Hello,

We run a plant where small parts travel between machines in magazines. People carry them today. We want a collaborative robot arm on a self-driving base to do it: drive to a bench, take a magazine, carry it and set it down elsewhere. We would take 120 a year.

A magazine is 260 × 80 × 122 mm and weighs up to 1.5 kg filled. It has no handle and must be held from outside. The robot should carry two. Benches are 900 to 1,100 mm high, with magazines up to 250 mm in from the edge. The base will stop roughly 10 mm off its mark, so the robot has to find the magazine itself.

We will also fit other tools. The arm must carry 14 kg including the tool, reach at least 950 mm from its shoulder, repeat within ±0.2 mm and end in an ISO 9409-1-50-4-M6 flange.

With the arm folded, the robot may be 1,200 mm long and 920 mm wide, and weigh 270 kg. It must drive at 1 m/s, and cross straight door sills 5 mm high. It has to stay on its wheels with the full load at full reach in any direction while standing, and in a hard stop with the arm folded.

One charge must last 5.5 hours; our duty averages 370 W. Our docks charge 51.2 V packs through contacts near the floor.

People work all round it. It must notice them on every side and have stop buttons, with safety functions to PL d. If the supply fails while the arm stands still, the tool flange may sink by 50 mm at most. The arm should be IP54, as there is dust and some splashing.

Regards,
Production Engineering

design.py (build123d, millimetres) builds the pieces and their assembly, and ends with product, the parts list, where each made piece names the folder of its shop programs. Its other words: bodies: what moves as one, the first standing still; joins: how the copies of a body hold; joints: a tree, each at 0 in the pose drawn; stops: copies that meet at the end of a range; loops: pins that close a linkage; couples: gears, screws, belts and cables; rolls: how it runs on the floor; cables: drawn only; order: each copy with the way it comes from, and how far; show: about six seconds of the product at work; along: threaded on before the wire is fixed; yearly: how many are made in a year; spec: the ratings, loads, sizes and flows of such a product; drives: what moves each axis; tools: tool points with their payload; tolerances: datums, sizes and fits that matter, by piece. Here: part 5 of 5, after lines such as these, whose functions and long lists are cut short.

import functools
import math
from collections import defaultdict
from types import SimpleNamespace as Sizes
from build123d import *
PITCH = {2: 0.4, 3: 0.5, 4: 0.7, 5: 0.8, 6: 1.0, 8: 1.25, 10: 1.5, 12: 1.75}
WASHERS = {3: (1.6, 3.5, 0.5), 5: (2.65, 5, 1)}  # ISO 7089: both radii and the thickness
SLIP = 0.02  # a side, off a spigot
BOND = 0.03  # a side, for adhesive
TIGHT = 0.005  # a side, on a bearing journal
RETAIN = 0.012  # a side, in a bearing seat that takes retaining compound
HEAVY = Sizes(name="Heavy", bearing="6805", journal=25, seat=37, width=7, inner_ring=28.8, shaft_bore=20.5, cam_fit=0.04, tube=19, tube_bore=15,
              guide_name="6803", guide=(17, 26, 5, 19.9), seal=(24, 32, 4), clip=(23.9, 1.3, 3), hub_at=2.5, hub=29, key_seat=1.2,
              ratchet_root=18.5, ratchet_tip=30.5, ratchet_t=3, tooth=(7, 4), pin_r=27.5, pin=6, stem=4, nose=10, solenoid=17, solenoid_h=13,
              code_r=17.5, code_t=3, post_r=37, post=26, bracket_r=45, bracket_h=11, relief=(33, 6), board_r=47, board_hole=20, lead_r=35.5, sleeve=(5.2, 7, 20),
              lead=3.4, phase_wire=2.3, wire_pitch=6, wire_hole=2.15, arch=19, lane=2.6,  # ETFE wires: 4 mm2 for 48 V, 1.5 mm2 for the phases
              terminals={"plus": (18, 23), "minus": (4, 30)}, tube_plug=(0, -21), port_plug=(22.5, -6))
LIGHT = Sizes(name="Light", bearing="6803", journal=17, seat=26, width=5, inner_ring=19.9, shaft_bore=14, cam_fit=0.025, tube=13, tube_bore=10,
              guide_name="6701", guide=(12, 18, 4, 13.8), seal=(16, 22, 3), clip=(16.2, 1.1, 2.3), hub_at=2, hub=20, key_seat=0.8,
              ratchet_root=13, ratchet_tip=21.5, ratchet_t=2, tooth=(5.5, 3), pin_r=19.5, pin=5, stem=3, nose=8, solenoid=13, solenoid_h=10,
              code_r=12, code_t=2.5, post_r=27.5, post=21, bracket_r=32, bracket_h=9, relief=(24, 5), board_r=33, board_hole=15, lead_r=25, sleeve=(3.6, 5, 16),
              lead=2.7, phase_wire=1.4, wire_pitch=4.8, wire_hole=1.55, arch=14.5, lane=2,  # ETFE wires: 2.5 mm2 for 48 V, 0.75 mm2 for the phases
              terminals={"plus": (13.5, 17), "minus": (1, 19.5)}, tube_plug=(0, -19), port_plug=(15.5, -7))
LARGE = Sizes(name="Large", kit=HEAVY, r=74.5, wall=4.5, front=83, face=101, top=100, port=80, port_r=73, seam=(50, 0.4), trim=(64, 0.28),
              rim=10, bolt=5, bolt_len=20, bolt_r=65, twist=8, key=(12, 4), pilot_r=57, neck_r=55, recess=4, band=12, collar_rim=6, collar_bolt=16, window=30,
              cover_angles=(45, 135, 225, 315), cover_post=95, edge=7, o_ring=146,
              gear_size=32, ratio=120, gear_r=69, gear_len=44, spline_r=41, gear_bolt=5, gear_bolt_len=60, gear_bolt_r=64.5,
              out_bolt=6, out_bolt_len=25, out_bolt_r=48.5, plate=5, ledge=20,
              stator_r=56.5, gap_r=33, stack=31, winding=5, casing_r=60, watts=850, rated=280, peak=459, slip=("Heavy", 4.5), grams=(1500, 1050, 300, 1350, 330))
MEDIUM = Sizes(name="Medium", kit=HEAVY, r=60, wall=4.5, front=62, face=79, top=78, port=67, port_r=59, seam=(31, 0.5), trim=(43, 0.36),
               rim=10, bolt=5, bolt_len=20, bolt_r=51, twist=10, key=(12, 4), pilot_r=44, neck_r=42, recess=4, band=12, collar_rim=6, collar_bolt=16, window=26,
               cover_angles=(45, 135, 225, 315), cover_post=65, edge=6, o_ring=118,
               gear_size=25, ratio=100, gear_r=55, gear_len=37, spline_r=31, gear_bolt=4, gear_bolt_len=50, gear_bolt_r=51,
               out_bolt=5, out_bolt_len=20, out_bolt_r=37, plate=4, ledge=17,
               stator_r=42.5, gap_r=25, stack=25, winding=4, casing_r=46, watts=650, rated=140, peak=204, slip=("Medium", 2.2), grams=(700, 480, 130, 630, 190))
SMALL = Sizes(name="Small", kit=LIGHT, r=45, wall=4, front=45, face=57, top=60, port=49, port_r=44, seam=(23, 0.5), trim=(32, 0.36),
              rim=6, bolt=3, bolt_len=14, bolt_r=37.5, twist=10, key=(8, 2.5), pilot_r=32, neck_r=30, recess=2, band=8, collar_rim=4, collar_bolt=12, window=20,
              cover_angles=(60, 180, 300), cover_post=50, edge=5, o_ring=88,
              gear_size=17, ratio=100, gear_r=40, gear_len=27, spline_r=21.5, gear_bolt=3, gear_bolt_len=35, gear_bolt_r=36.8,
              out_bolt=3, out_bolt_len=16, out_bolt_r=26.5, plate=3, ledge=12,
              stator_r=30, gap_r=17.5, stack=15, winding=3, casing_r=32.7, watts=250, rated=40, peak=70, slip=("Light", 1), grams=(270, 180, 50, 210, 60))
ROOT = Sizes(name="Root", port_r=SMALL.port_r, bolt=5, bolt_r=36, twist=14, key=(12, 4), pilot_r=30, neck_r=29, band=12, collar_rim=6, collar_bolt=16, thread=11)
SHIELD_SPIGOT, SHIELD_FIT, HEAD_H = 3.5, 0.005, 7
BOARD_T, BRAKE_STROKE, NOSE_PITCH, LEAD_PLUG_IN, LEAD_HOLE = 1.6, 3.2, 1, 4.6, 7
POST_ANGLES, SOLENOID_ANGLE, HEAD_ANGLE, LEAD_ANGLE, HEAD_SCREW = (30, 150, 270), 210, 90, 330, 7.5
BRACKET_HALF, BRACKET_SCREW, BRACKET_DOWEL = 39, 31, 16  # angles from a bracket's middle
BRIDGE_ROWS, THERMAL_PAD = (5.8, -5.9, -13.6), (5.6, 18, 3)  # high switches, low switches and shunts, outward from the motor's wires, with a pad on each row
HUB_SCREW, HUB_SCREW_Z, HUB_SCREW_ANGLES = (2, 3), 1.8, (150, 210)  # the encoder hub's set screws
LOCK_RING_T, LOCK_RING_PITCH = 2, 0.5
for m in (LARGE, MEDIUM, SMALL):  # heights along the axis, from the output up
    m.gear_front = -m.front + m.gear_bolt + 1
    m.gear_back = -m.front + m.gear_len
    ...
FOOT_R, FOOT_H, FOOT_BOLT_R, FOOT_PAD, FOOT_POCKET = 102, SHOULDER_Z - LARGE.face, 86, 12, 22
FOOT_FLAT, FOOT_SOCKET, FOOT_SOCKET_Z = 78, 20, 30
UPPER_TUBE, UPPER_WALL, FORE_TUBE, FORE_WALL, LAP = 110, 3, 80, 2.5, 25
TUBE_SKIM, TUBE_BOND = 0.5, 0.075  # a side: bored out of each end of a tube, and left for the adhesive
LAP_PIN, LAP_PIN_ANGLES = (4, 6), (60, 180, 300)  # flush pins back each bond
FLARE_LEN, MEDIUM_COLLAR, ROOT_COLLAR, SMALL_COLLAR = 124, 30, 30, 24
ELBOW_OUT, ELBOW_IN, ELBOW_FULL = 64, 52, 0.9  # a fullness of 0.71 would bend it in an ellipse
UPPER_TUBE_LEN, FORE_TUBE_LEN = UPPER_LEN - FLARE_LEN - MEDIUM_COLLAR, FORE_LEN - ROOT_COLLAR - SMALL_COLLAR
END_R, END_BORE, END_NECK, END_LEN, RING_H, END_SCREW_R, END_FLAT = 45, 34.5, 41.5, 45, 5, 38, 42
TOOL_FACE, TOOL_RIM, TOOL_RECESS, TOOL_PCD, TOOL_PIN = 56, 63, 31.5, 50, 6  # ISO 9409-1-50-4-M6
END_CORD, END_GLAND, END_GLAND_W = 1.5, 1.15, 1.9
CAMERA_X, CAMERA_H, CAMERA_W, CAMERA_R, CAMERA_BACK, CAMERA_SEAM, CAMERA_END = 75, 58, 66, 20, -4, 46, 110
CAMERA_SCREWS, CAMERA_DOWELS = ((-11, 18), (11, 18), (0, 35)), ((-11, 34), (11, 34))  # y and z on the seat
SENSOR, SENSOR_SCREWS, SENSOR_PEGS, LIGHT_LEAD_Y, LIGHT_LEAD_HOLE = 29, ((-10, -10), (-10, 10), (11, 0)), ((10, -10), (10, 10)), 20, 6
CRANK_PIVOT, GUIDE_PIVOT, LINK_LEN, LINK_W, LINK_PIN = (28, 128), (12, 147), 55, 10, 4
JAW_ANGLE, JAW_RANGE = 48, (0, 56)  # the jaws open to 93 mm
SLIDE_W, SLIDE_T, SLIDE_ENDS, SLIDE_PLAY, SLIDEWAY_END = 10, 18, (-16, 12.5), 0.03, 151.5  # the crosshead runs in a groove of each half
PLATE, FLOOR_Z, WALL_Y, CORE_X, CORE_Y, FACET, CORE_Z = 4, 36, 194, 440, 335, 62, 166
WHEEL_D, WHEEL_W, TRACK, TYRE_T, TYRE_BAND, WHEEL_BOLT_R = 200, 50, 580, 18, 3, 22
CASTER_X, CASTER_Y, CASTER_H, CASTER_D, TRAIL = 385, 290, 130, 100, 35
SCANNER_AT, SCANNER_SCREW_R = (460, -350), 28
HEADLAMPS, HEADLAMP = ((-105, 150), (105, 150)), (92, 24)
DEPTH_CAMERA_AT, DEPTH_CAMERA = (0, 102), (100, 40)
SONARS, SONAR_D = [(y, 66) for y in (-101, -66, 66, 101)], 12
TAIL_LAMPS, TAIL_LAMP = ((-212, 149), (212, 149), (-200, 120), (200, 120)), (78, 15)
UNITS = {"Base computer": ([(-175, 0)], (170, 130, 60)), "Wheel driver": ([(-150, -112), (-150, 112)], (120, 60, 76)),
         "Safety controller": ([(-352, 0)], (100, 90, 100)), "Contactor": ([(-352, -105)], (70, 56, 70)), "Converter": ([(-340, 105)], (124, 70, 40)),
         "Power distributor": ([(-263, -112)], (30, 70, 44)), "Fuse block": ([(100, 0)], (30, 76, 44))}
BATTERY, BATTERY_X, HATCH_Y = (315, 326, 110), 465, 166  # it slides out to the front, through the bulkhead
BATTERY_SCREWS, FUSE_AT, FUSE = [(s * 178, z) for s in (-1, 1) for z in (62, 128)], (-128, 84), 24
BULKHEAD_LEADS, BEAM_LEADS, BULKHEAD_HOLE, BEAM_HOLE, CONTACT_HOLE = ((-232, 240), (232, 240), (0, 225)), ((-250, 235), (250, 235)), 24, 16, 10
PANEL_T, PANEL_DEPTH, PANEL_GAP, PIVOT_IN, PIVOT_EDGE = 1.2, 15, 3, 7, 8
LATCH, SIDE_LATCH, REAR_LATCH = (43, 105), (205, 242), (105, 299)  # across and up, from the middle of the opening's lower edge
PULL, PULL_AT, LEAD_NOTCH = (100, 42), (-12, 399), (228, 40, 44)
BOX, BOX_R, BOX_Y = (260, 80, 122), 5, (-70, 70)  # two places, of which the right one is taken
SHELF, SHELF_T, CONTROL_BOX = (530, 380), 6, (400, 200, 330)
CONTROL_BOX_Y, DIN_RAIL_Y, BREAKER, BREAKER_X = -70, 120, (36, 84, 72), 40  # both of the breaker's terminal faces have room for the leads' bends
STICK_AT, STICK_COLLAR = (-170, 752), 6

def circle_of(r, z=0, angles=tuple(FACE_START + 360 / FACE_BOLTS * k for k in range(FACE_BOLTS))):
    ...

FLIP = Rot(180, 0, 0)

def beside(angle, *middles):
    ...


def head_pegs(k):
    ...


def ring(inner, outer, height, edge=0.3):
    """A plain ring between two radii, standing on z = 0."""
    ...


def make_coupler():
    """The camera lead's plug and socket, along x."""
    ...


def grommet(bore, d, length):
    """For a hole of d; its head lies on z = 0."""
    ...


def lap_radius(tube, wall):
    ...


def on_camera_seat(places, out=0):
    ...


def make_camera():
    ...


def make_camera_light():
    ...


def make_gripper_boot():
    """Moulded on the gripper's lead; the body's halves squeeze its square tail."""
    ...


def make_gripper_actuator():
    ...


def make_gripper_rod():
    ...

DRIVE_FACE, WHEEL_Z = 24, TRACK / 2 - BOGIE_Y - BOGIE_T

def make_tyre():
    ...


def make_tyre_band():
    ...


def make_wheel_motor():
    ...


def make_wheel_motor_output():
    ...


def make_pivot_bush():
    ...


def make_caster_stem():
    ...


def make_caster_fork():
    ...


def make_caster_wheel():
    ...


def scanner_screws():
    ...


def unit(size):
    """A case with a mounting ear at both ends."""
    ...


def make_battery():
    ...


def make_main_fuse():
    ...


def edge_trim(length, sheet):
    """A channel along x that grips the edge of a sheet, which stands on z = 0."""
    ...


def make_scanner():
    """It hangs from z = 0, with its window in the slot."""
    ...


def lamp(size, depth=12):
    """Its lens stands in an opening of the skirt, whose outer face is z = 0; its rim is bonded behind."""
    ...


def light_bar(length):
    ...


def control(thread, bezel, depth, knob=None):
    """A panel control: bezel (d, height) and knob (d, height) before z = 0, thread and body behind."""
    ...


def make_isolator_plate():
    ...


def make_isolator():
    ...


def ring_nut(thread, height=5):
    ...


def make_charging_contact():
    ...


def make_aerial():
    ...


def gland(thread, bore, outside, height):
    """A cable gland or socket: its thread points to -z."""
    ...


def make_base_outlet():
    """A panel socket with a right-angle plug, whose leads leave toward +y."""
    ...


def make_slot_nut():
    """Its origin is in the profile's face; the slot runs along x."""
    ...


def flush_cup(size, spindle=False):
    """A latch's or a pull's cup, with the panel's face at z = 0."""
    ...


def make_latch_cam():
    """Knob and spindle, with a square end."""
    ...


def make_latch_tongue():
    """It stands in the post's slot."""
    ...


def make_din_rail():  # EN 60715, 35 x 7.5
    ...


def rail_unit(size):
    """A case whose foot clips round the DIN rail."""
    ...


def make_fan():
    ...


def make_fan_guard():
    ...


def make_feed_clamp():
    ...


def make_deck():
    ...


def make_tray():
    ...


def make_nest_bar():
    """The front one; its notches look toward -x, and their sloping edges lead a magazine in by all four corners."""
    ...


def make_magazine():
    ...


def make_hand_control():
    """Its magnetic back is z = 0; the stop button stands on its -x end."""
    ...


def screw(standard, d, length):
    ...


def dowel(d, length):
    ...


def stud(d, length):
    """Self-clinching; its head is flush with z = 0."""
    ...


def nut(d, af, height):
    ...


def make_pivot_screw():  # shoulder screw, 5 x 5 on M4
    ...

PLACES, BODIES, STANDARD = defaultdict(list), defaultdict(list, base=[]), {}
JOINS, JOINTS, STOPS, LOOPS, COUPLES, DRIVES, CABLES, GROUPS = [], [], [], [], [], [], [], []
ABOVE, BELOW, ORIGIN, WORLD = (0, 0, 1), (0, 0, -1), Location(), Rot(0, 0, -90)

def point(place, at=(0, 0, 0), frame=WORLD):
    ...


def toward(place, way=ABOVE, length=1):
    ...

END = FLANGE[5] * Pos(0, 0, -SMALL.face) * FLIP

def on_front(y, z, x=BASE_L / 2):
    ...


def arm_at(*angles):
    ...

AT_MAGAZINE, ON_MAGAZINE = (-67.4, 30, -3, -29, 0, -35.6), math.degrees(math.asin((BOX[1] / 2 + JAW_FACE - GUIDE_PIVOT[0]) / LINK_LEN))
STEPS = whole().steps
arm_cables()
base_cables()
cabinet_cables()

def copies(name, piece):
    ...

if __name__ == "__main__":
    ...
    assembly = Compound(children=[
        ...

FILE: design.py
        *copies("Deck", make_deck()),  # Deck
        *copies("Tray", make_tray()),  # Tray
        *copies("Nest bar", make_nest_bar()),  # Nest bar
        *copies("Arm connector", gland(FOOT_SOCKET, 0, 27, 48)),  # Arm connector
        *copies("Tool socket", gland(8, 0, 11, 5)),  # Tool socket
        *copies("Washer M3", ring(*WASHERS[3], 0.1)),  # Washer M3
        *copies("Washer M5", ring(*WASHERS[5], 0.1)),  # Washer M5
        *copies("Tool flange O-ring", Torus(END_NECK + END_CORD / 2, END_CORD / 2)),  # Tool flange O-ring
        *copies("Wrist button", control(10, (13, 1.5), 11)),  # Wrist button
        *copies("Camera", make_camera()),  # Camera
        *copies("Camera light", make_camera_light()),  # Camera light
        *copies("Tapping screw", screw("TAPPING", 2.9, 9.5)),  # Tapping screw
        *copies("Hood screw", screw("TAPPING", 2.9, 16)),  # Hood screw
        *copies("Gripper lead boot", make_gripper_boot()),  # Gripper lead boot
        *copies("Gripper actuator", make_gripper_actuator()),  # Gripper actuator
        *copies("Gripper actuator rod", make_gripper_rod()),  # Gripper actuator rod
        *copies("Weld nut", nut(10, 17, 8)),  # Weld nut
        *copies("Pivot bush", make_pivot_bush()),  # Pivot bush
        *copies("Shaft washer", ring(5.25, 15, 2.5, 0.1)),  # Shaft washer
        *copies("Wheel motor", make_wheel_motor()),  # Wheel motor
        *copies("Wheel motor output", make_wheel_motor_output()),  # Wheel motor output
        *copies("Tyre", make_tyre()),  # Tyre
        *copies("Tyre band", make_tyre_band()),  # Tyre band
        *copies("Camera coupler", make_coupler()),  # Camera coupler
        *copies("Aerial grommet", grommet(5, LEAD_HOLE, 4)),  # Aerial grommet

        *copies("Bulkhead grommet", grommet(19, BULKHEAD_HOLE, 6)),  # Bulkhead grommet
        *copies("Beam grommet", grommet(12, BEAM_HOLE, 6)),  # Beam grommet
        *copies("Floor grommet", grommet(7, CONTACT_HOLE, PLATE)),  # Floor grommet
        *copies("Hatch edge trim", edge_trim(2 * HATCH_Y - 18, PLATE)),  # Hatch edge trim
        *copies("Notch edge trim", edge_trim(LEAD_NOTCH[1] - 13, PANEL_T)),  # Notch edge trim
        *copies("Battery", make_battery()),  # Battery
        *copies("Main fuse", make_main_fuse()),  # Main fuse
        *copies("Caster stem", make_caster_stem()),  # Caster stem
        *copies("Caster fork", make_caster_fork()),  # Caster fork
        *copies("Caster wheel", make_caster_wheel()),  # Caster wheel
        *copies("Caster nut", nut(12, 18, 14.4)),  # Caster nut
        *copies("Base computer", unit(UNITS["Base computer"][1])),  # Base computer
        *copies("Wheel driver", unit(UNITS["Wheel driver"][1])),  # Wheel driver
        *copies("Safety controller", unit(UNITS["Safety controller"][1])),  # Safety controller
        *copies("Contactor", unit(UNITS["Contactor"][1])),  # Contactor
        *copies("Converter", unit(UNITS["Converter"][1])),  # Converter
        *copies("Power distributor", unit(UNITS["Power distributor"][1])),  # Power distributor
        *copies("Fuse block", unit(UNITS["Fuse block"][1])),  # Fuse block
        *copies("Charging contact", make_charging_contact()),  # Charging contact
        *copies("Front light bar", light_bar(520)),  # Front light bar
        *copies("Corner light bar", light_bar(70)),  # Corner light bar
        *copies("Side light bar", light_bar(180)),  # Side light bar
        *copies("Headlamp", lamp(HEADLAMP)),  # Headlamp
        *copies("Tail lamp", lamp(TAIL_LAMP)),  # Tail lamp
        *copies("Depth camera", lamp(DEPTH_CAMERA, 28)),  # Depth camera
        *copies("Ultrasonic sensor", control(SONAR_D, (14, 0.9), 22)),  # Ultrasonic sensor
        *copies("Stop button collar", ring(11.1, 29, 2)),  # Stop button collar
        *copies("Stop button", control(22, (30, 8), 50, (42, 22))),  # Stop button
        *copies("Isolator plate", make_isolator_plate()),  # Isolator plate
        *copies("Isolator", make_isolator()),  # Isolator
        *copies("Ring nut M22", ring_nut(22)),  # Ring nut M22
        *copies("Ring nut M16", ring_nut(16)),  # Ring nut M16
        *copies("Reset button", control(16, (22, 3), 30)),  # Reset button
        *copies("Mode switch", control(16, (22, 3), 30)),  # Mode switch
        *copies("Power button", control(16, (22, 3), 30)),  # Power button
        *copies("Service socket", control(16, (22, 3), 30)),  # Service socket
        *copies("Safety scanner", make_scanner()),  # Safety scanner
        *copies("Aerial", make_aerial()),  # Aerial
        *copies("Base outlet", make_base_outlet()),  # Base outlet
        *copies("Deck gland", gland(20, 14, 24, 12)),  # Deck gland
        *copies("Control box", unit(CONTROL_BOX)),  # Control box
        *copies("DIN rail", make_din_rail()),  # DIN rail
        *copies("Network switch", rail_unit((46, 100, 90))),  # Network switch
        *copies("Breaker", rail_unit(BREAKER)),  # Breaker
        *copies("Fan", make_fan()),  # Fan
        *copies("Fan stud", stud(4, 35)),  # Fan stud
        *copies("Feed clamp", make_feed_clamp()),  # Feed clamp
        *copies("Fan guard", make_fan_guard()),  # Fan guard
        *copies("Lock nut M4", nut(4, 7, 5)),  # Lock nut M4
        *copies("Slot nut", make_slot_nut()),  # Slot nut
        *copies("Panel pull", flush_cup(PULL)),  # Panel pull
        *copies("Door latch", flush_cup(LATCH, True)),  # Door latch
        *copies("Door latch cam", make_latch_cam()),  # Door latch cam
        *copies("Door latch tongue", make_latch_tongue()),  # Door latch tongue
        *copies("Pivot washer", ring(2.6, 5, PANEL_GAP, 0.1)),  # Pivot washer
        *copies("Pivot screw", make_pivot_screw()),  # Pivot screw
        *copies("Magazine", make_magazine()),  # Magazine
        *copies("Magnet", ring(2, 16, 6)),  # Magnet
        *copies("Hand control", make_hand_control()),  # Hand control
        *copies("Hand control collar", ring(8, 15.5, STICK_COLLAR, 1)),  # Hand control collar
        *copies("Hand control stop button", control(16, (20, 3), 12 + STICK_COLLAR, (30, 17))),  # Hand control stop button
        *copies("Countersunk screw M4x10", screw("ISO10642", 4, 10)),  # Countersunk screw M4x10
        *copies("Countersunk screw M4x12", screw("ISO10642", 4, 12)),  # Countersunk screw M4x12
        *copies("Countersunk screw M5x16", screw("ISO10642", 5, 16)),  # Countersunk screw M5x16
        *copies("Countersunk screw M6x25", screw("ISO10642", 6, 25)),  # Countersunk screw M6x25
        *copies("Countersunk screw M8x25", screw("ISO10642", 8, 25)),  # Countersunk screw M8x25
        *copies("Dowel pin 3x8", dowel(3, 8)),  # Dowel pin 3x8
        *copies("Dowel pin 3x12", dowel(3, 12)),  # Dowel pin 3x12
        *copies("Lap pin", dowel(*LAP_PIN)),  # Lap pin
        *copies("Set screw M2x3", screw("ISO4026", *HUB_SCREW)),  # Set screw M2x3
        *copies("Dowel pin 4x18", dowel(4, 18)),  # Dowel pin 4x18
        *copies("Dowel pin 4x24", dowel(4, 24)),  # Dowel pin 4x24
        *copies("Dowel pin 6x12", dowel(6, 12)),  # Dowel pin 6x12
        *copies("Dowel pin 6x16", dowel(6, 16)),  # Dowel pin 6x16
        *copies("Face screw M3x12", screw("ISO4017", 3, 12)),  # Face screw M3x12
        *copies("Face screw M3x14", screw("ISO4017", 3, 14)),  # Face screw M3x14
        *copies("Face screw M5x16", screw("ISO4017", 5, 16)),  # Face screw M5x16
        *copies("Face screw M5x20", screw("ISO4017", 5, 20)),  # Face screw M5x20
        *copies("Cap screw M3x16", screw("ISO4762", 3, 16)),  # Cap screw M3x16
        *copies("Cap screw M3x35", screw("ISO4762", 3, 35)),  # Cap screw M3x35
        *copies("Cap screw M4x8", screw("ISO4762", 4, 8)),  # Cap screw M4x8
        *copies("Cap screw M4x10", screw("ISO4762", 4, 10)),  # Cap screw M4x10
        *copies("Cap screw M4x30", screw("ISO4762", 4, 30)),  # Cap screw M4x30
        *copies("Cap screw M4x50", screw("ISO4762", 4, 50)),  # Cap screw M4x50
        *copies("Cap screw M5x10", screw("ISO4762", 5, 10)),  # Cap screw M5x10
        *copies("Cap screw M5x12", screw("ISO4762", 5, 12)),  # Cap screw M5x12
        *copies("Cap screw M5x20", screw("ISO4762", 5, 20)),  # Cap screw M5x20
        *copies("Cap screw M5x60", screw("ISO4762", 5, 60)),  # Cap screw M5x60
        *copies("Cap screw M6x16", screw("ISO4762", 6, 16)),  # Cap screw M6x16
        *copies("Cap screw M6x20", screw("ISO4762", 6, 20)),  # Cap screw M6x20
        *copies("Cap screw M6x25", screw("ISO4762", 6, 25)),  # Cap screw M6x25
        *copies("Cap screw M8x40", screw("ISO4762", 8, 40)),  # Cap screw M8x40
        *copies("Cap screw M10x20", screw("ISO4762", 10, 20)),  # Cap screw M10x20
        *copies("Cap screw M10x25", screw("ISO4762", 10, 25)),  # Cap screw M10x25
        *copies("Cap screw M10x60", screw("ISO4762", 10, 60)),  # Cap screw M10x60
        *copies("Button screw M3x6", screw("ISO7380", 3, 6)),  # Button screw M3x6
        *copies("Button screw M3x8", screw("ISO7380", 3, 8)),  # Button screw M3x8
        *copies("Button screw M3x10", screw("ISO7380", 3, 10)),  # Button screw M3x10
        *copies("Button screw M3x12", screw("ISO7380", 3, 12)),  # Button screw M3x12
        *copies("Button screw M4x6", screw("ISO7380", 4, 6)),  # Button screw M4x6
        *copies("Button screw M4x8", screw("ISO7380", 4, 8)),  # Button screw M4x8
        *copies("Button screw M5x6", screw("ISO7380", 5, 6)),  # Button screw M5x6
        *copies("Button screw M5x8", screw("ISO7380", 5, 8)),  # Button screw M5x8
        *copies("Button screw M8x12", screw("ISO7380", 8, 12)),  # Button screw M8x12
        *copies("Button screw M8x20", screw("ISO7380", 8, 20)),  # Button screw M8x20
    ])


# ---------------------------------------------------------------- the product
ALUMINIUM, SHEET_ALUMINIUM, STEEL = "aluminium 6061-T6", "aluminium 5052-H32", "mild steel S235"
ARM_GREY, SILVER, SILVER_ANODISED, BLACK = "#45474b paint", "#c9ccd2 paint", "#dcdee1 aluminium", "#17181a aluminium"
BLUE, WHITE, FRAME_GREY = "#7397c0 paint", "#f4f4f6 paint", "#34373c paint"


def made(folder, material, finish):
    return {"folder": folder, "material": material, "finish": finish}


def bought(name, finish, grams, material=None, **more):
    return {"bought": name, "finish": finish, "grams": grams, **({"material": material} if material else {}), **more}


def thread(d, place, length, male=False, pitch=None):
    """From place, along its -z."""
    return {"male": male, "d": d, "pitch": pitch or PITCH[d], "from": point(place, frame=ORIGIN), "to": point(place, (0, 0, -length), ORIGIN)}


def reducer(m, part, **more):
    return bought(f"strain wave reducer size {m.gear_size}, {m.ratio}:1, with crossed roller output bearing and lip seal, input bore H6 with keyway", "steel", m.grams[part], **more)


def frameless(m, part, finish):
    return bought(f"frameless brushless motor {2 * m.stator_r:.0f} mm, 48 V {m.watts} W", finish, m.grams[part])


def fits(*seats):
    """seats: (a point on a round face, its band) or (a point on a plane face, how far it may stray)."""
    return {"general": "ISO 2768-mK", "features": [{"at": [round(v, 3) for v in at], **({"place": band} if isinstance(band, float) else {"size": band, "ra": 1.6})} for at, band in seats]}


def pinned(bands, places):
    """Adds reamed pin holes, each by a place on its axis."""
    return {**bands, "features": bands["features"] + [{"at": point(place, frame=ORIGIN), "size": "H7", "position": 0.02} for place in places]}


def bracket_fits(k):
    return pinned(fits(), circle_of(k.post_r, 2, beside(BRACKET_DOWEL, 0)) + [p * Pos(0, 0, k.bracket_h - 2) for p in head_pegs(k)])


def collar_fits(m, length, tube, wall):
    return fits(((m.pilot_r - SLIP, 0, -0.8), "h6"), ((0, lap_radius(tube, wall) - TUBE_BOND, length + LAP / 2), "h8"))


def tube_fits(d, wall, length):
    """With the collars' spigots, the bond line is 0.075 to 0.13 thick."""
    return fits(*(((0, lap_radius(d, wall), z), "H8") for z in (LAP / 2, length - LAP / 2)))


def module_fits(m):
    """The plane faces are those that set the room of the bearings' wave spring."""
    k, face = m.kit, m.gear_back + m.plate
    return {"housing": fits(((0, m.gear_r, m.gear_back), "H7"), ((m.port - 1.5, m.pilot_r, 0), "H7")),
            "motor casing": pinned(fits(((m.gear_r - SLIP, 0, m.shoulder - m.plate / 2), "h6"), ((m.stator_r, 0, m.stack_z), "H7"), ((k.seat / 2 + RETAIN, 0, m.rear_bearing + 2), "H7"),
                                        ((k.seat / 2 - 0.7, 0, m.rear_bearing + k.width), 0.05)),
                                   circle_of(k.post_r, m.casing_top - 2, beside(BRACKET_DOWEL, SOLENOID_ANGLE, HEAD_ANGLE))),
            "end shield": fits(((m.stator_r - SHIELD_FIT, 0, face + 2), "h6"), ((k.seat / 2, 0, m.front_bearing + 2), "H7"), ((k.seat / 2 - 1, 0, m.front_bearing - 1), 0.05)),
            "rotor shaft": fits(((k.journal / 2 + TIGHT, 0, m.rear_bearing + 2), "js5"), ((k.journal / 2 + TIGHT, 0, m.front_bearing + 2), "js5"), ((k.seal[0] / 2, 0, m.wave - 2), "h8"),
                                ((k.journal / 2 - 0.25 + k.cam_fit / 2, 0, m.wave_key), "js5"),  # in the wave generator's H6 bore: 0.022 to 0.045 tight, on the wrists 0.010 to 0.029
                                ((k.journal / 2 - 0.25, 0, m.hub_z + 1), "h7"), ((k.journal / 2 + 0.6, 0, m.rear_bearing), 0.05), ((k.journal / 2 + 0.6, 0, m.front_bearing + k.width), 0.05)),
            "output flange": fits(((m.pilot_r - SLIP, 0, -m.face - 1), "h6"), ((m.spline_r + 0.3 - SLIP, 0, 1 - m.front), "h6"), ((k.seal[1] / 2, 0, m.seal_z + 1), "H8"),
                                  ((k.tube / 2, 0, m.seal_z - 4), "H7")),
            "cable tube": fits(((k.tube / 2 - BOND, 0, m.seal_z - 4), "h8"), ((k.guide[0] / 2 - TIGHT, 0, m.guide_z + 2), "h6"))}


def hub_fits(k):
    return fits(((k.journal / 2 - 0.25 + RETAIN, 0, 1.5), "H7"), ((k.guide[1] / 2 + RETAIN, 0, 5), "H7"), ((k.hub / 2 - RETAIN, 0, 6), "h7"))


def slide_fits(half, side, z):
    """Both flanks of the crosshead's slide, or of a groove that it runs in."""
    return fits(*(((s * half, side * (SLIDE_T / 2 - 1), z), 0.01) for s in (-1, 1)))


def lock_nut(k, grams):
    return bought(f"slotted lock nut M{k.guide[0]} x {LOCK_RING_PITCH}, {LOCK_RING_T} mm thick", "brass", grams, "brass C360",
                  threads=[thread(k.guide[0], Pos(0, 0, LOCK_RING_T), LOCK_RING_T, False, LOCK_RING_PITCH)])


def spacer(length, stud):
    return bought(f"hex standoff M3 x {length}, male and female", "brass", round(0.17 * length + 0.3, 1), "brass C360",
                  threads=[thread(3, ORIGIN, stud, True), thread(3, Pos(0, 0, length), min(length - 0.4, 6))])


product = {
    "name": "Mobile manipulator: six-axis collaborative robot arm on a wheeled base",
    "yearly": 120,
    "pieces": {
        "Large housing": made("large_housing", "aluminium A356", ARM_GREY),
        "Large cover": made("large_cover", "PA12", ARM_GREY),
        "Large cover ring": made("large_cover_ring", "PA12", SILVER),
        "Large seam band": made("large_seam_band", "rubber NBR", "black rubber"),
        "Large output flange": made("large_output_flange", ALUMINIUM, "aluminium"),
        "Large cable tube": made("large_cable_tube", ALUMINIUM, "aluminium"),
        "Large end shield": made("large_end_shield", ALUMINIUM, "aluminium"),
        "Large motor casing": made("large_motor_casing", ALUMINIUM, "aluminium"),
        "Large rotor shaft": made("large_rotor_shaft", "steel C45", "steel"),
        "Large flexspline": reducer(LARGE, 0),
        "Large circular spline": reducer(LARGE, 1, threads=[thread(LARGE.out_bolt, (p * FLIP), 2.5 * LARGE.out_bolt) for p in circle_of(LARGE.out_bolt_r, -LARGE.front)]),
        "Large wave generator": reducer(LARGE, 2),
        "Large motor stator": frameless(LARGE, 3, "copper"),
        "Large motor rotor": frameless(LARGE, 4, "blackened steel"),
        "Large cover O-ring": bought(f"O-ring {LARGE.o_ring} x 2 NBR, 50 Shore A", "black rubber", 1, "rubber NBR"),
        "Medium housing": made("medium_housing", "aluminium A356", ARM_GREY),
        "Medium cover": made("medium_cover", "PA12", ARM_GREY),
        "Medium cover ring": made("medium_cover_ring", "PA12", SILVER),
        "Medium seam band": made("medium_seam_band", "rubber NBR", "black rubber"),
        "Medium output flange": made("medium_output_flange", ALUMINIUM, "aluminium"),
        "Medium cable tube": made("medium_cable_tube", ALUMINIUM, "aluminium"),
        "Medium end shield": made("medium_end_shield", ALUMINIUM, "aluminium"),
        "Medium motor casing": made("medium_motor_casing", ALUMINIUM, "aluminium"),
        "Medium rotor shaft": made("medium_rotor_shaft", "steel C45", "steel"),
        "Medium flexspline": reducer(MEDIUM, 0),
        "Medium circular spline": reducer(MEDIUM, 1, threads=[thread(MEDIUM.out_bolt, (p * FLIP), 2.5 * MEDIUM.out_bolt) for p in circle_of(MEDIUM.out_bolt_r, -MEDIUM.front)]),
        "Medium wave generator": reducer(MEDIUM, 2),
        "Medium motor stator": frameless(MEDIUM, 3, "copper"),
        "Medium motor rotor": frameless(MEDIUM, 4, "blackened steel"),
        "Medium cover O-ring": bought(f"O-ring {MEDIUM.o_ring} x 2 NBR, 50 Shore A", "black rubber", 1, "rubber NBR"),
        "Small housing": made("small_housing", "aluminium A356", ARM_GREY),
        "Small cover": made("small_cover", "PA12", ARM_GREY),
        "Small cover ring": made("small_cover_ring", "PA12", SILVER),
        "Small seam band": made("small_seam_band", "rubber NBR", "black rubber"),
        "Small output flange": made("small_output_flange", ALUMINIUM, "aluminium"),
        "Small cable tube": made("small_cable_tube", ALUMINIUM, "aluminium"),
        "Small end shield": made("small_end_shield", ALUMINIUM, "aluminium"),
        "Small motor casing": made("small_motor_casing", ALUMINIUM, "aluminium"),
        "Small rotor shaft": made("small_rotor_shaft", "steel C45", "steel"),
        "Small flexspline": reducer(SMALL, 0),
        "Small circular spline": reducer(SMALL, 1, threads=[thread(SMALL.out_bolt, (p * FLIP), 2.5 * SMALL.out_bolt) for p in circle_of(SMALL.out_bolt_r, -SMALL.front)]),
        "Small wave generator": reducer(SMALL, 2),
        "Small motor stator": frameless(SMALL, 3, "copper"),
        "Small motor rotor": frameless(SMALL, 4, "blackened steel"),
        "Small cover O-ring": bought(f"O-ring {SMALL.o_ring} x 2 NBR, 50 Shore A", "black rubber", 1, "rubber NBR"),
        "Heavy ratchet": made("heavy_ratchet", "steel C45", "blackened steel"),
        "Heavy ratchet spacer": made("heavy_ratchet_spacer", "steel C45", "steel"),
        "Heavy encoder hub": made("heavy_encoder_hub", ALUMINIUM, "aluminium"),
        "Heavy bracket": made("heavy_bracket", ALUMINIUM, "aluminium"),
        "Heavy drive board": made("heavy_drive_board", "FR4", "green plastic"),
        "Bearing 6805 inner ring": {"bought": "BEARING 6805"},  # the rotors' bearings are sealed (2RS), and keep the grease out of the motors
        "Bearing 6805 outer ring": {"bought": "BEARING 6805"},
        "Heavy bearing spring": bought("wave spring washer for a 6805 bearing, 60 N", "steel", 1, "spring steel"),
        "Heavy friction ring": bought(f"tolerance ring, slip torque {LARGE.slip[1]} N m", "steel", 1.4, "spring steel"),
        "Medium friction ring": bought(f"tolerance ring, slip torque {MEDIUM.slip[1]} N m", "steel", 1.4, "spring steel"),
        "Heavy brake solenoid": bought("pin brake solenoid 48 V 3 W, spring applied, with hardened pin and pull knob", "zinc steel", 18, threads=[thread(HEAVY.nose, ORIGIN, HEAVY.bracket_h - HEAVY.relief[1], True, NOSE_PITCH)]),
        "Heavy brake pin": bought("pin brake solenoid 48 V 3 W, spring applied, with hardened pin and pull knob", "steel", 6),
        "Heavy motor encoder ring": bought("magnetic encoder ring, 35 mm, incremental", "blackened steel", 7),
        "Heavy output encoder ring": bought("magnetic encoder ring, 35 mm, absolute 19 bit", "blackened steel", 14),
        "Heavy lock ring": lock_nut(HEAVY, 2.2),
        "Heavy encoder head": bought("two-track magnetic encoder read head 3.3 V, SPI, with non-volatile turn counter and two locating pins", "black plastic", 4, "PBT-GF30"),
        "Tube bearing 6803 inner ring": {"bought": "BEARING 6803"},
        "Tube bearing 6803 outer ring": {"bought": "BEARING 6803"},
        "Heavy shaft seal": bought("radial shaft seal {} x {} x {} FKM".format(*HEAVY.seal), "black rubber", 3, "rubber FKM"),
        "Circlip 25": bought("circlip DIN 471 25 x 1.2", "blackened steel", 1.9, "spring steel"),
        "Heavy lead sleeve": bought("nylon sleeve {} x {} x {}".format(*HEAVY.sleeve), "white plastic", 0.4, "PA6"),
        "Heavy lead bush": bought(f"slit four-lead strain relief grommet for a {HEAVY.board_hole} mm hole", "black rubber", 1.5, "rubber NBR"),
        "Light ratchet": made("light_ratchet", "steel C45", "blackened steel"),
        "Light ratchet spacer": made("light_ratchet_spacer", "steel C45", "steel"),
        "Light encoder hub": made("light_encoder_hub", ALUMINIUM, "aluminium"),
        "Light bracket": made("light_bracket", ALUMINIUM, "aluminium"),
        "Light drive board": made("light_drive_board", "FR4", "green plastic"),
        "Bearing 6803 inner ring": {"bought": "BEARING 6803"},
        "Bearing 6803 outer ring": {"bought": "BEARING 6803"},
        "Light bearing spring": bought("wave spring washer for a 6803 bearing, 60 N", "steel", 1, "spring steel"),
        "Light friction ring": bought(f"tolerance ring, slip torque {SMALL.slip[1]} N m", "steel", 0.6, "spring steel"),
        "Light brake solenoid": bought("pin brake solenoid 48 V 3 W, spring applied, with hardened pin and pull knob", "zinc steel", 9, threads=[thread(LIGHT.nose, ORIGIN, LIGHT.bracket_h - LIGHT.relief[1], True, NOSE_PITCH)]),
        "Light brake pin": bought("pin brake solenoid 48 V 3 W, spring applied, with hardened pin and pull knob", "steel", 3.5),
        "Light motor encoder ring": bought("magnetic encoder ring, 24 mm, incremental", "blackened steel", 2.6),
        "Light output encoder ring": bought("magnetic encoder ring, 24 mm, absolute 19 bit", "blackened steel", 6),
        "Light lock ring": lock_nut(LIGHT, 1.6),
        "Light encoder head": bought("two-track magnetic encoder read head 3.3 V, SPI, with non-volatile turn counter and two locating pins", "black plastic", 4, "PBT-GF30"),
        "Tube bearing 6701 inner ring": bought("ball bearing 6701, 12 x 18 x 4, shielded", "steel", 1.1, "bearing steel 100Cr6"),
        "Tube bearing 6701 outer ring": bought("ball bearing 6701, 12 x 18 x 4, shielded", "steel", 2, "bearing steel 100Cr6"),
        "Light shaft seal": bought("radial shaft seal {} x {} x {} FKM".format(*LIGHT.seal), "black rubber", 1.5, "rubber FKM"),
        "Circlip 17": bought("circlip DIN 471 17 x 1", "blackened steel", 0.8, "spring steel"),
        "Light lead sleeve": bought("nylon sleeve {} x {} x {}".format(*LIGHT.sleeve), "white plastic", 0.2, "PA6"),
        "Light lead bush": bought(f"slit four-lead strain relief grommet for a {LIGHT.board_hole} mm hole", "black rubber", 0.9, "rubber NBR"),
        "Standoff M3x6": spacer(6, 4.5),
        "Standoff M3x21": spacer(21, 6),
        "Standoff M3x26": spacer(26, 6),
        "Heat spreader": made("heat_spreader", ALUMINIUM, "aluminium"),
        "Thermal pad": bought("soft insulating thermal pad {} x {} x {}, 6 W/mK".format(*THERMAL_PAD), "light grey rubber", 0.8, "silicone"),
        "Wave generator key": bought("parallel key DIN 6885 A 2 x 2 x 6", "steel", 0.2, "steel C45"),
        "Cover foam washer": bought("self-adhesive closed-cell foam washer 3 x 8, 4 mm thick when free", "black rubber", 0.05, "foam"),
        "Cover standoff M3x50": spacer(50, 6),
        "Cover standoff M3x65": spacer(65, 6),
        "Cover standoff M3x95": spacer(95, 6),
        "Foot": made("foot", ALUMINIUM, SILVER),
        "Shoulder collar": made("shoulder_collar", ALUMINIUM, ARM_GREY),
        "Elbow collar": made("elbow_collar", ALUMINIUM, ARM_GREY),
        "Root collar": made("root_collar", ALUMINIUM, ARM_GREY),
        "Root seam band": made("root_seam_band", "rubber NBR", "black rubber"),
        "Forearm collar": made("forearm_collar", ALUMINIUM, ARM_GREY),
        "Upper arm tube": made("upper_arm_tube", ALUMINIUM, ARM_GREY),
        "Forearm tube": made("forearm_tube", ALUMINIUM, ARM_GREY),
        "Lap pin": {"bought": "ISO2338 {}x{}".format(*LAP_PIN), "finish": ARM_GREY},
        "Elbow piece": made("elbow_piece", "aluminium A356", SILVER),
        "End body": made("end_body", ALUMINIUM, SILVER),
        "Status ring": made("status_ring", "acrylic", "#9fc4ff plastic"),
        "Tool flange": made("tool_flange", ALUMINIUM, "aluminium"),
        "End board": made("end_board", "FR4", "green plastic"),
        "Camera bracket": made("camera_bracket", ALUMINIUM, SILVER_ANODISED),
        "Camera grommet": bought("sleeve grommet 6.5 x 8 x 18", "black rubber", 0.5, "rubber NBR"),
        "Camera light grommet": bought("sleeve grommet 4 x 6 x 5", "black rubber", 0.1, "rubber NBR"),
        "Camera housing": made("camera_housing", "PA12", SILVER),
        "Camera hood": made("camera_hood", "PA12", SILVER),
        "Gripper coupling": made("gripper_coupling", ALUMINIUM, BLACK),
        "Gripper body": made("gripper_body", ALUMINIUM, BLACK),
        "Gripper lid": made("gripper_lid", ALUMINIUM, BLACK),
        "Finger crank": made("finger_crank", ALUMINIUM, BLACK),
        "Finger guide link": made("finger_guide_link", ALUMINIUM, BLACK),
        "Finger cheek": made("finger_cheek", ALUMINIUM, BLACK),
        "Crosshead": made("crosshead", "brass C360", "brass"),
        "Jaw": made("jaw", ALUMINIUM, "aluminium"),
        "Jaw pad": made("jaw_pad", "rubber NBR", "light grey rubber"),
        "Floor": made("floor", STEEL, FRAME_GREY),
        "Frame wall": made("frame_wall", STEEL, FRAME_GREY),
        "Bulkhead": made("bulkhead", STEEL, FRAME_GREY),
        "Side beam": made("side_beam", STEEL, FRAME_GREY),
        "Caster bracket": made("caster_bracket", STEEL, FRAME_GREY),
        "Stop bar": made("stop_bar", STEEL, FRAME_GREY),
        "Pivot boss": made("pivot_boss", STEEL, FRAME_GREY),
        "Caster pad": made("caster_pad", STEEL, FRAME_GREY),
        "Stub axle": made("stub_axle", STEEL, FRAME_GREY),
        "Axle post": made("axle_post", STEEL, FRAME_GREY),
        "Bogie plate": made("bogie_plate", "structural steel S355", FRAME_GREY),
        "Slot floor": made("slot_floor", STEEL, BLUE),
        "Wheel hub": made("wheel_hub", ALUMINIUM, "aluminium"),
        "Front skirt": made("front_skirt", SHEET_ALUMINIUM, BLUE),
        "Rear skirt": made("rear_skirt", SHEET_ALUMINIUM, BLUE),
        "End band": made("end_band", SHEET_ALUMINIUM, BLUE),
        "Side band": made("side_band", SHEET_ALUMINIUM, BLUE),
        "Top plate": made("top_plate", SHEET_ALUMINIUM, FRAME_GREY),
        "Mount spacer": made("mount_spacer", ALUMINIUM, "aluminium"),
        "Mounting plate": made("mounting_plate", ALUMINIUM, WHITE),
        "Shelf": made("shelf", SHEET_ALUMINIUM, "aluminium"),
        "Post": made("post", "aluminium 6063-T6", SILVER_ANODISED),
        "Corner cover": made("corner_cover", "aluminium 6063-T6", SILVER_ANODISED),
        "Side rail": made("side_rail", "aluminium 6063-T6", SILVER_ANODISED),
        "Double rail": made("double_rail", "aluminium 6063-T6", SILVER_ANODISED),
        "End rail": made("end_rail", "aluminium 6063-T6", SILVER_ANODISED),
        "Post cap": made("post_cap", SHEET_ALUMINIUM, FRAME_GREY),
        "Side door": made("side_door", "steel DC01", WHITE),
        "Rear door": made("rear_door", "steel DC01", WHITE),
        "Side panel": made("side_panel", "steel DC01", WHITE),
        "Front panel": made("front_panel", "steel DC01", WHITE),
        "Side guard": made("side_guard", SHEET_ALUMINIUM, "aluminium"),
        "Front guard": made("front_guard", SHEET_ALUMINIUM, "aluminium"),
        "Deck": made("deck", ALUMINIUM, SILVER_ANODISED),
        "Tray": made("tray", ALUMINIUM, SILVER_ANODISED),
        "Nest bar": made("nest_bar", "acetal (POM)", "black plastic"),
        "Arm connector": bought("hybrid plug and socket M20 x 1.5, 60 V 30 A, with Ethernet and USB contacts", "black plastic", 110, threads=[thread(FOOT_SOCKET, ORIGIN, 8, True, 1.5)]),
        "Tool socket": bought("M8 panel socket, 8 pins, 24 V 1.5 A", "black plastic", 4, threads=[thread(8, ORIGIN, 8, True, 1)]),
        "Washer M3": {"bought": "ISO7089 M3"},
        "Washer M5": {"bought": "ISO7089 M5"},
        "Tool flange O-ring": bought("O-ring 82 x 1.5 NBR", "black rubber", 0.6, "rubber NBR"),
        "Wrist button": bought("sealed push button, 10 mm, 24 V", "dark grey plastic", 3),
        "Camera": bought("colour camera 5 MP with autofocus lens and two locating pins, USB 5 V", "black plastic", 70, threads=[thread(3, Pos(*p) * FLIP, 5) for p in SENSOR_SCREWS]),
        "Camera light": bought("LED ring light 24 V 3 W with window and O-ring", "light grey plastic", 16, "PC"),
        "Tapping screw": {"bought": "TAPPING 2.9x9.5"},
        "Hood screw": {"bought": "TAPPING 2.9x16"},
        "Gripper lead boot": bought("strain relief boot for a 4.5 mm lead", "black rubber", 0.8, "rubber NBR"),
        "Gripper actuator": bought("linear servo actuator 24 V 15 W, self-locking lead screw, encoder, 16 mm stroke, 600 N", "black plastic", 110),
        "Gripper actuator rod": bought("linear servo actuator 24 V 15 W, self-locking lead screw, encoder, 16 mm stroke, 600 N", "steel", 10, threads=[thread(5, Pos(0, 0, -16) * FLIP, 7, True)]),
        "Weld nut": bought("weld nut M10 DIN 929", "steel", 11, "mild steel S235", threads=[thread(10, Pos(0, 0, 8), 8)]),
        "Pivot bush": bought("flanged sintered bronze bush 25 x 32 x 20", "bronze", 55, "sintered bronze"),
        "Shaft washer": bought("washer ISO 7093 M10", "zinc steel", 12),
        "Wheel motor": bought("wheel gear motor 48 V 400 W servo with encoder, 1.5 N m brake and planetary gearbox 25:1", "black paint", 3600),
        "Wheel motor output": bought("wheel gear motor 48 V 400 W servo with encoder, 1.5 N m brake and planetary gearbox 25:1", "steel", 700, threads=[thread(6, p, 13) for p in circle_of(WHEEL_BOLT_R, DRIVE_FACE, range(0, 360, 60))]),
        "Tyre": bought("polyurethane tyre 200 x 50 on a steel band", "black rubber", 520),
        "Tyre band": bought("polyurethane tyre 200 x 50 on a steel band", "steel", 615, "mild steel S235"),
        "Camera coupler": bought("latching in-line plug and socket for a USB lead, 5 V", "black plastic", 1, "PA6"),
        "Aerial grommet": bought("sleeve grommet 5 x 7 x 4", "black rubber", 0.2, "rubber NBR"),
        "Bulkhead grommet": bought("sleeve grommet 19 x 24 x 6", "black rubber", 2, "rubber NBR"),
        "Beam grommet": bought("sleeve grommet 12 x 16 x 6", "black rubber", 1, "rubber NBR"),
        "Floor grommet": bought("sleeve grommet 7 x 10 x 4", "black rubber", 0.3, "rubber NBR"),
        "Hatch edge trim": bought("clip-on edge trim for 4 mm sheet, 314 mm", "black rubber", 6, "rubber NBR"),
        "Notch edge trim": bought("clip-on edge trim for 1.2 mm sheet, 27 mm", "black rubber", 0.3, "rubber NBR"),
        "Battery": bought("LiFePO4 battery 51.2 V 40 Ah with protection board, thermistor and a fused charge port that is dead until docked; with a folding handle and two lifting grips", "#2b3a55 paint", 19000, threads=[thread(8, on_front(*FUSE_AT, BATTERY_X), 12)]),
        "Main fuse": bought("terminal fuse 58 V 80 A with M8 bolt and cap", "red plastic", 45, threads=[thread(8, ORIGIN, 10, True)]),
        "Caster stem": bought("swivel caster 100 mm with M12 stem, ball bearings, 150 kg", "zinc steel", 170, threads=[thread(12, Pos(0, 0, CASTER_H + 27), 27, True)]),
        "Caster fork": bought("swivel caster 100 mm with M12 stem, ball bearings, 150 kg", "zinc steel", 480),
        "Caster wheel": bought("swivel caster 100 mm with M12 stem, ball bearings, 150 kg", "dark grey rubber", 350),
        "Caster nut": {"bought": "ISO7040 M12"},
        "Base computer": bought("fanless computer 24 V 35 W with inertial sensor and Wi-Fi", "dark grey paint", 1500),
        "Wheel driver": bought("servo driver 48 V 30 A with safe torque off and brake output", "black paint", 500),
        "Safety controller": bought("safety controller 24 V, category 3 PL d", "yellow plastic", 450),
        "Contactor": bought("two-channel safety contactor 60 V 100 A, coil 24 V with suppressor", "light grey plastic", 450),
        "Converter": bought("DC converter 48 V to 24 V 10 A", "aluminium", 480),
        "Power distributor": bought("power distributor 60 V with minus bus and electronic fuses of 10, 40 and 60 A", "black plastic", 160),
        "Fuse block": bought("fuse block 24 V with minus bus and current-limiting electronic fuses of 3, 3, 1 and 1 A", "black plastic", 110),
        "Charging contact": bought("sprung charging contact 60 V 40 A in its insulating block", "black plastic", 70, threads=[thread(5, Pos(0, y), 10) for y in (-18, 18)]),
        "Front light bar": bought("LED light bar 24 V 5 W, 520 mm", "#e4dcff plastic", 90),
        "Corner light bar": bought("LED light bar 24 V 1 W, 70 mm", "#a99bff plastic", 12),
        "Side light bar": bought("LED light bar 24 V 2 W, 180 mm", "#c9bfff plastic", 32),
        "Headlamp": bought("white LED lamp 24 V 2 W", "white plastic", 35),
        "Tail lamp": bought("red LED lamp 24 V 1 W", "#ff5a5a plastic", 20),
        "Depth camera": bought("depth camera, USB 5 V", "black plastic", 90),
        "Ultrasonic sensor": bought("ultrasonic sensor 12 mm, 24 V", "black plastic", 6),
        "Stop button collar": bought("yellow collar for a 22 mm stop button", "yellow plastic", 5),
        "Stop button": bought("emergency stop button 22 mm, two opening contacts, 24 V", "red plastic", 70, threads=[thread(22, ORIGIN, 10, True, 1.5)]),
        "Isolator plate": bought("yellow front plate for a 22 mm isolator", "yellow plastic", 20),
        "Isolator": bought("rotary isolator switch 60 V 80 A", "red plastic", 140, threads=[thread(22, ORIGIN, 18, True, 1.5)]),
        "Ring nut M22": bought("ring nut M22 x 1.5", "black plastic", 3, threads=[thread(22, Pos(0, 0, 5), 5, False, 1.5)]),
        "Ring nut M16": bought("ring nut M16 x 1", "black plastic", 3, threads=[thread(16, Pos(0, 0, 5), 5, False, 1)]),
        "Reset button": bought("amber push button 16 mm, 24 V", "#d98a3a plastic", 15, threads=[thread(16, ORIGIN, 10, True, 1)]),
        "Mode switch": bought("key switch 16 mm, 24 V", "steel", 15, threads=[thread(16, ORIGIN, 10, True, 1)]),
        "Power button": bought("white push button 16 mm, 24 V", "white plastic", 15, threads=[thread(16, ORIGIN, 10, True, 1)]),
        "Service socket": bought("M16 Ethernet panel socket with cap", "steel", 15, threads=[thread(16, ORIGIN, 10, True, 1)]),
        "Safety scanner": bought("safety laser scanner 24 V 4 W, 275 degrees", "black plastic", 670, threads=[thread(5, Pos(x - SCANNER_AT[0], y - SCANNER_AT[1]), 12) for x, y in scanner_screws()]),
        "Aerial": bought("Wi-Fi stub aerial with M5 stud", "black plastic", 10, threads=[thread(5, Pos(0, 0, 5), 5, True)]),
        "Base outlet": bought("hybrid panel socket M20 x 1.5 with right-angle plug, brass, 60 V 40 A, with Ethernet contacts", "brass", 120, threads=[thread(20, ORIGIN, 8, True, 1.5)]),
        "Deck gland": bought("cable gland M20 x 1.5, low", "black plastic", 10, threads=[thread(20, ORIGIN, 8, True, 1.5)]),
        "Control box": bought("robot control box for 22 to 60 V DC: computer, drive, power and relay boards, I/O, 24 V supply, 48 V arm supply limited to 30 A, brake resistor", "dark grey paint", 13500),
        "DIN rail": bought("DIN rail 35 x 7.5, 210 mm", "zinc steel", 70),
        "Network switch": bought("Ethernet switch 24 V, 8 ports, with DIN clip", "dark grey plastic", 350),
        "Breaker": bought("two-pole breaker 60 V 40 A, with DIN clip", "light grey plastic", 240),
        "Fan": bought("axial fan 24 V 3 W, 140 x 25", "black plastic", 190),
        "Fan stud": {"bought": "STUD M4x35", "finish": WHITE},
        "Feed clamp": bought("twin cable clamp, strain relief for 9 and 4.5 mm", "black plastic", 12, "PA6"),
        "Fan guard": bought("wire finger guard for a 140 mm fan", "polished steel", 45),
        "Lock nut M4": {"bought": "ISO10511 M4"},
        "Slot nut": bought("slot nut M8 for 8 mm slots", "zinc steel", 11, threads=[thread(8, Pos(0, 0, -1.5), 9.8)]),
        "Panel pull": bought("flush pull 100 x 42", "black plastic", 20),
        "Door latch": bought("flush cam latch 43 x 105 with spring clip and detent", "black plastic", 60),
        "Door latch cam": bought("flush cam latch 43 x 105 with spring clip and detent", "black paint", 25, threads=[thread(4, Pos(0, 0, -19.1) * FLIP, 10)]),
        "Door latch tongue": bought("tongue for a flush cam latch, 69 mm", "zinc steel", 25),
        "Pivot washer": bought("nylon spacer 5.2 x 10 x 3", "white plastic", 0.2, "PA6"),
        "Pivot screw": bought("shoulder screw 5 x 5, M4", "blackened steel", 3, threads=[thread(4, Pos(0, 0, -5), 6, True)]),
        "Magazine": bought("clear parts magazine {} x {} x {}".format(*BOX), "clear", 460, "PC", prop=True),

        "Magnet": bought("neodymium pot magnet 32 x 6, 150 N", "steel", 34),
        "Hand control": bought("hand control with two-channel stop button, 24 V", "black plastic", 170),
        "Hand control collar": bought("hand control with two-channel stop button, 24 V", "yellow plastic", 3),
        "Hand control stop button": bought("hand control with two-channel stop button, 24 V", "red plastic", 25),
        **{name: {"bought": size} for name, size in STANDARD.items()},
    },
    "bodies": dict(BODIES),
    "joins": JOINS,
    "joints": JOINTS,
    "stops": STOPS,
    "loops": LOOPS,
    "couples": COUPLES,
    "drives": DRIVES,
    "tools": [{"on": "Tool flange-1", "at": point(END, (0, 0, TOOL_FACE)), "payload_kg": 14}],
    "rolls": {"along": toward(ORIGIN, (1, 0, 0)), "wheels": [["left wheel", "Tyre-1"], ["right wheel", "Tyre-2"], *([f"{end} {side} caster wheel", f"Caster wheel-{n + 1}"] for n, (side, end) in
                                                                                                    enumerate((s, e) for s in ("left", "right") for e in ("front", "rear")))]},
    # Rails. 48 V: battery 51.2 V 40 Ah, terminal fuse 80 A, isolator, distributor (red); back from its minus bus (black). The distributor fuses three two-core branches:
    #   10 A to the converter; 40 A by the outlet and both poles of a breaker to the control box (6 mm2, red and black); 60 A through the safety contactor to both wheel drivers (30 A each at peak).
    #   The two charging contacts (red, black) go to the battery's charge port. Nothing carries more than 58 V, so no metal needs an earth.
    # 24 V 10 A: converter to the fuse block (1.5 mm2), whose four branches trip singly before the rail sags: 3 A to the computer, with headlamps, light bars and sonars;
    #   3 A to the safety controller, with scanners and contactor coil; 1 A to each pair of tail lamps. No lamp's wire is under 0.25 mm2. The depth camera takes 5 V by USB.
    # Arm, 48 V: the control box limits it to 30 A (1,440 W) and trips on more. From the foot's connector, torsion-proof ETFE wires (red and black) go from drive board to
    #   drive board: 4 mm2 up to J3, 2.5 mm2 beyond (17 A at the wrists' rated power). They end in ring lugs on screw terminals, M3 for plus and M4 for minus;
    #   each board takes its own share through a fuse (25 A, 10 A, end board 2 A). The bus and the enable line (green) run with them.
    #   Each drive board runs its motor (orange), its brake solenoid (red and black) and its two-track encoder head (yellow), which counts the turns of the joint.
    #   The bridges of J1 to J3 lie on thermal pads and a heat spreader, and a thermistor beside each lets the controller cut the current back.
    # The camera's USB line (grey) has a coupler in each joint. The bus is CAN FD at 5 Mbit/s
    # End board, 24 V from the arm's 48 V: tool sockets and gripper (1.5 A, fused), camera light, four wrist buttons, status lamps.
    # Wheel motors: phases and brake (orange), encoder (green), from their drivers. The fan takes 24 V from the control box.
    # Both stop buttons and both scanners reach the safety controller or the control box, which a safe fieldbus links.
    #   A scanner makes a protective stop (category 2): the motors slow down and hold, and everything stays powered.
    #   A stop button makes a stop of category 1: the motors slow down, and then the contactor, the wheel drivers' safe torque off and the arm's 48 V drop, and all brakes close.
    #   Only a loss of supply drops the brake pins at speed; then the friction rings slip.
    "cables": CABLES,
    "tolerances": {**{f"{m.name} {piece}": bands for m in (LARGE, MEDIUM, SMALL) for piece, bands in module_fits(m).items()},
                   **{f"{k.name} encoder hub": hub_fits(k) for k in (HEAVY, LIGHT)},
                   **{f"{k.name} ratchet": fits(((k.journal / 2 + 0.75, 0, k.ratchet_t / 2), "H6")) for k in (HEAVY, LIGHT)},  # it sets the friction ring's slip torque
                   **{f"{k.name} bracket": bracket_fits(k) for k in (HEAVY, LIGHT)},
                   "Shoulder collar": collar_fits(LARGE, FLARE_LEN, UPPER_TUBE, UPPER_WALL),
                   "Elbow collar": collar_fits(MEDIUM, MEDIUM_COLLAR, UPPER_TUBE, UPPER_WALL),
                   "Root collar": collar_fits(ROOT, ROOT_COLLAR, FORE_TUBE, FORE_WALL),
                   "Forearm collar": collar_fits(SMALL, SMALL_COLLAR, FORE_TUBE, FORE_WALL),
                   "Upper arm tube": tube_fits(UPPER_TUBE, UPPER_WALL, UPPER_TUBE_LEN),
                   "Forearm tube": tube_fits(FORE_TUBE, FORE_WALL, FORE_TUBE_LEN),
                   "together": [["Upper arm tube", "Shoulder collar"], ["Upper arm tube", "Elbow collar"], ["Forearm tube", "Root collar"], ["Forearm tube", "Forearm collar"]],
                   "Camera bracket": pinned(fits(), on_camera_seat(CAMERA_DOWELS, 2) + [Pos(CAMERA_X + x, y, CAMERA_SEAM) for x, y in SENSOR_PEGS]),
                   "Foot": fits(((LARGE.pilot_r, 0, FOOT_H - 1.5), "H7")),
                   "Elbow piece": fits(((0, MEDIUM.pilot_r, -1.5), "H7"), ((ELBOW_OUT - 1.5, ROOT.pilot_r, -ELBOW_IN), "H7")),
                   "End body": pinned(fits(((SMALL.pilot_r, 0, 1.5), "H7"), ((0, END_BORE, END_LEN - 2), "H7")), on_camera_seat(CAMERA_DOWELS, -2)),
                   "Tool flange": fits(((END_BORE - SLIP, 0, END_LEN - 1), "h6"),  # and those of ISO 9409-1-50-4-M6:
                                       ((0, TOOL_RECESS / 2, TOOL_FACE - 3), "H7"), ((0, TOOL_RIM / 2, TOOL_FACE - 3), "h8"), ((TOOL_PCD / 2, TOOL_PIN / 2, TOOL_FACE - 3), "H7")),
                   "Crosshead": slide_fits(SLIDE_W / 2 - SLIDE_PLAY, 1, 0),
                   "Gripper body": slide_fits(SLIDE_W / 2, 1, CRANK_PIVOT[1]),
                   "Gripper lid": slide_fits(SLIDE_W / 2, -1, CRANK_PIVOT[1]),
                   "Gripper coupling": fits(((TOOL_RECESS / 2 - SLIP, 0, -2), "h7"))},
    "order": GROUPS + STEPS,
    "show": [{"move": {"roll": 600, **arm_at(0, 0, 0, 0, 0, 0, JAW_RANGE[0] + 4)}, "seconds": 1.4},
             {"move": arm_at(12, 68, -38, -30, -20, 65, JAW_RANGE[0] + 4), "seconds": 1.4},
             {"move": arm_at(12, 68, -38, -30, 0, 65, JAW_RANGE[1]), "seconds": 0.9},
             {"move": arm_at(-67.4, 24.3, -21.2, -5.1, 0, -35.6, JAW_RANGE[1]), "seconds": 1.5},
             {"move": arm_at(*AT_MAGAZINE, JAW_RANGE[1]), "seconds": 0.8},
             {"move": arm_at(*AT_MAGAZINE, ON_MAGAZINE), "seconds": 0.4}],
    "spec": {"grams": 220000, "volts": 51.2, "watts": 370, "run_hours": 5.5},  # the mass is an estimate: arm 32.5 kg, base 115, cabinet 70, gripper 1
}
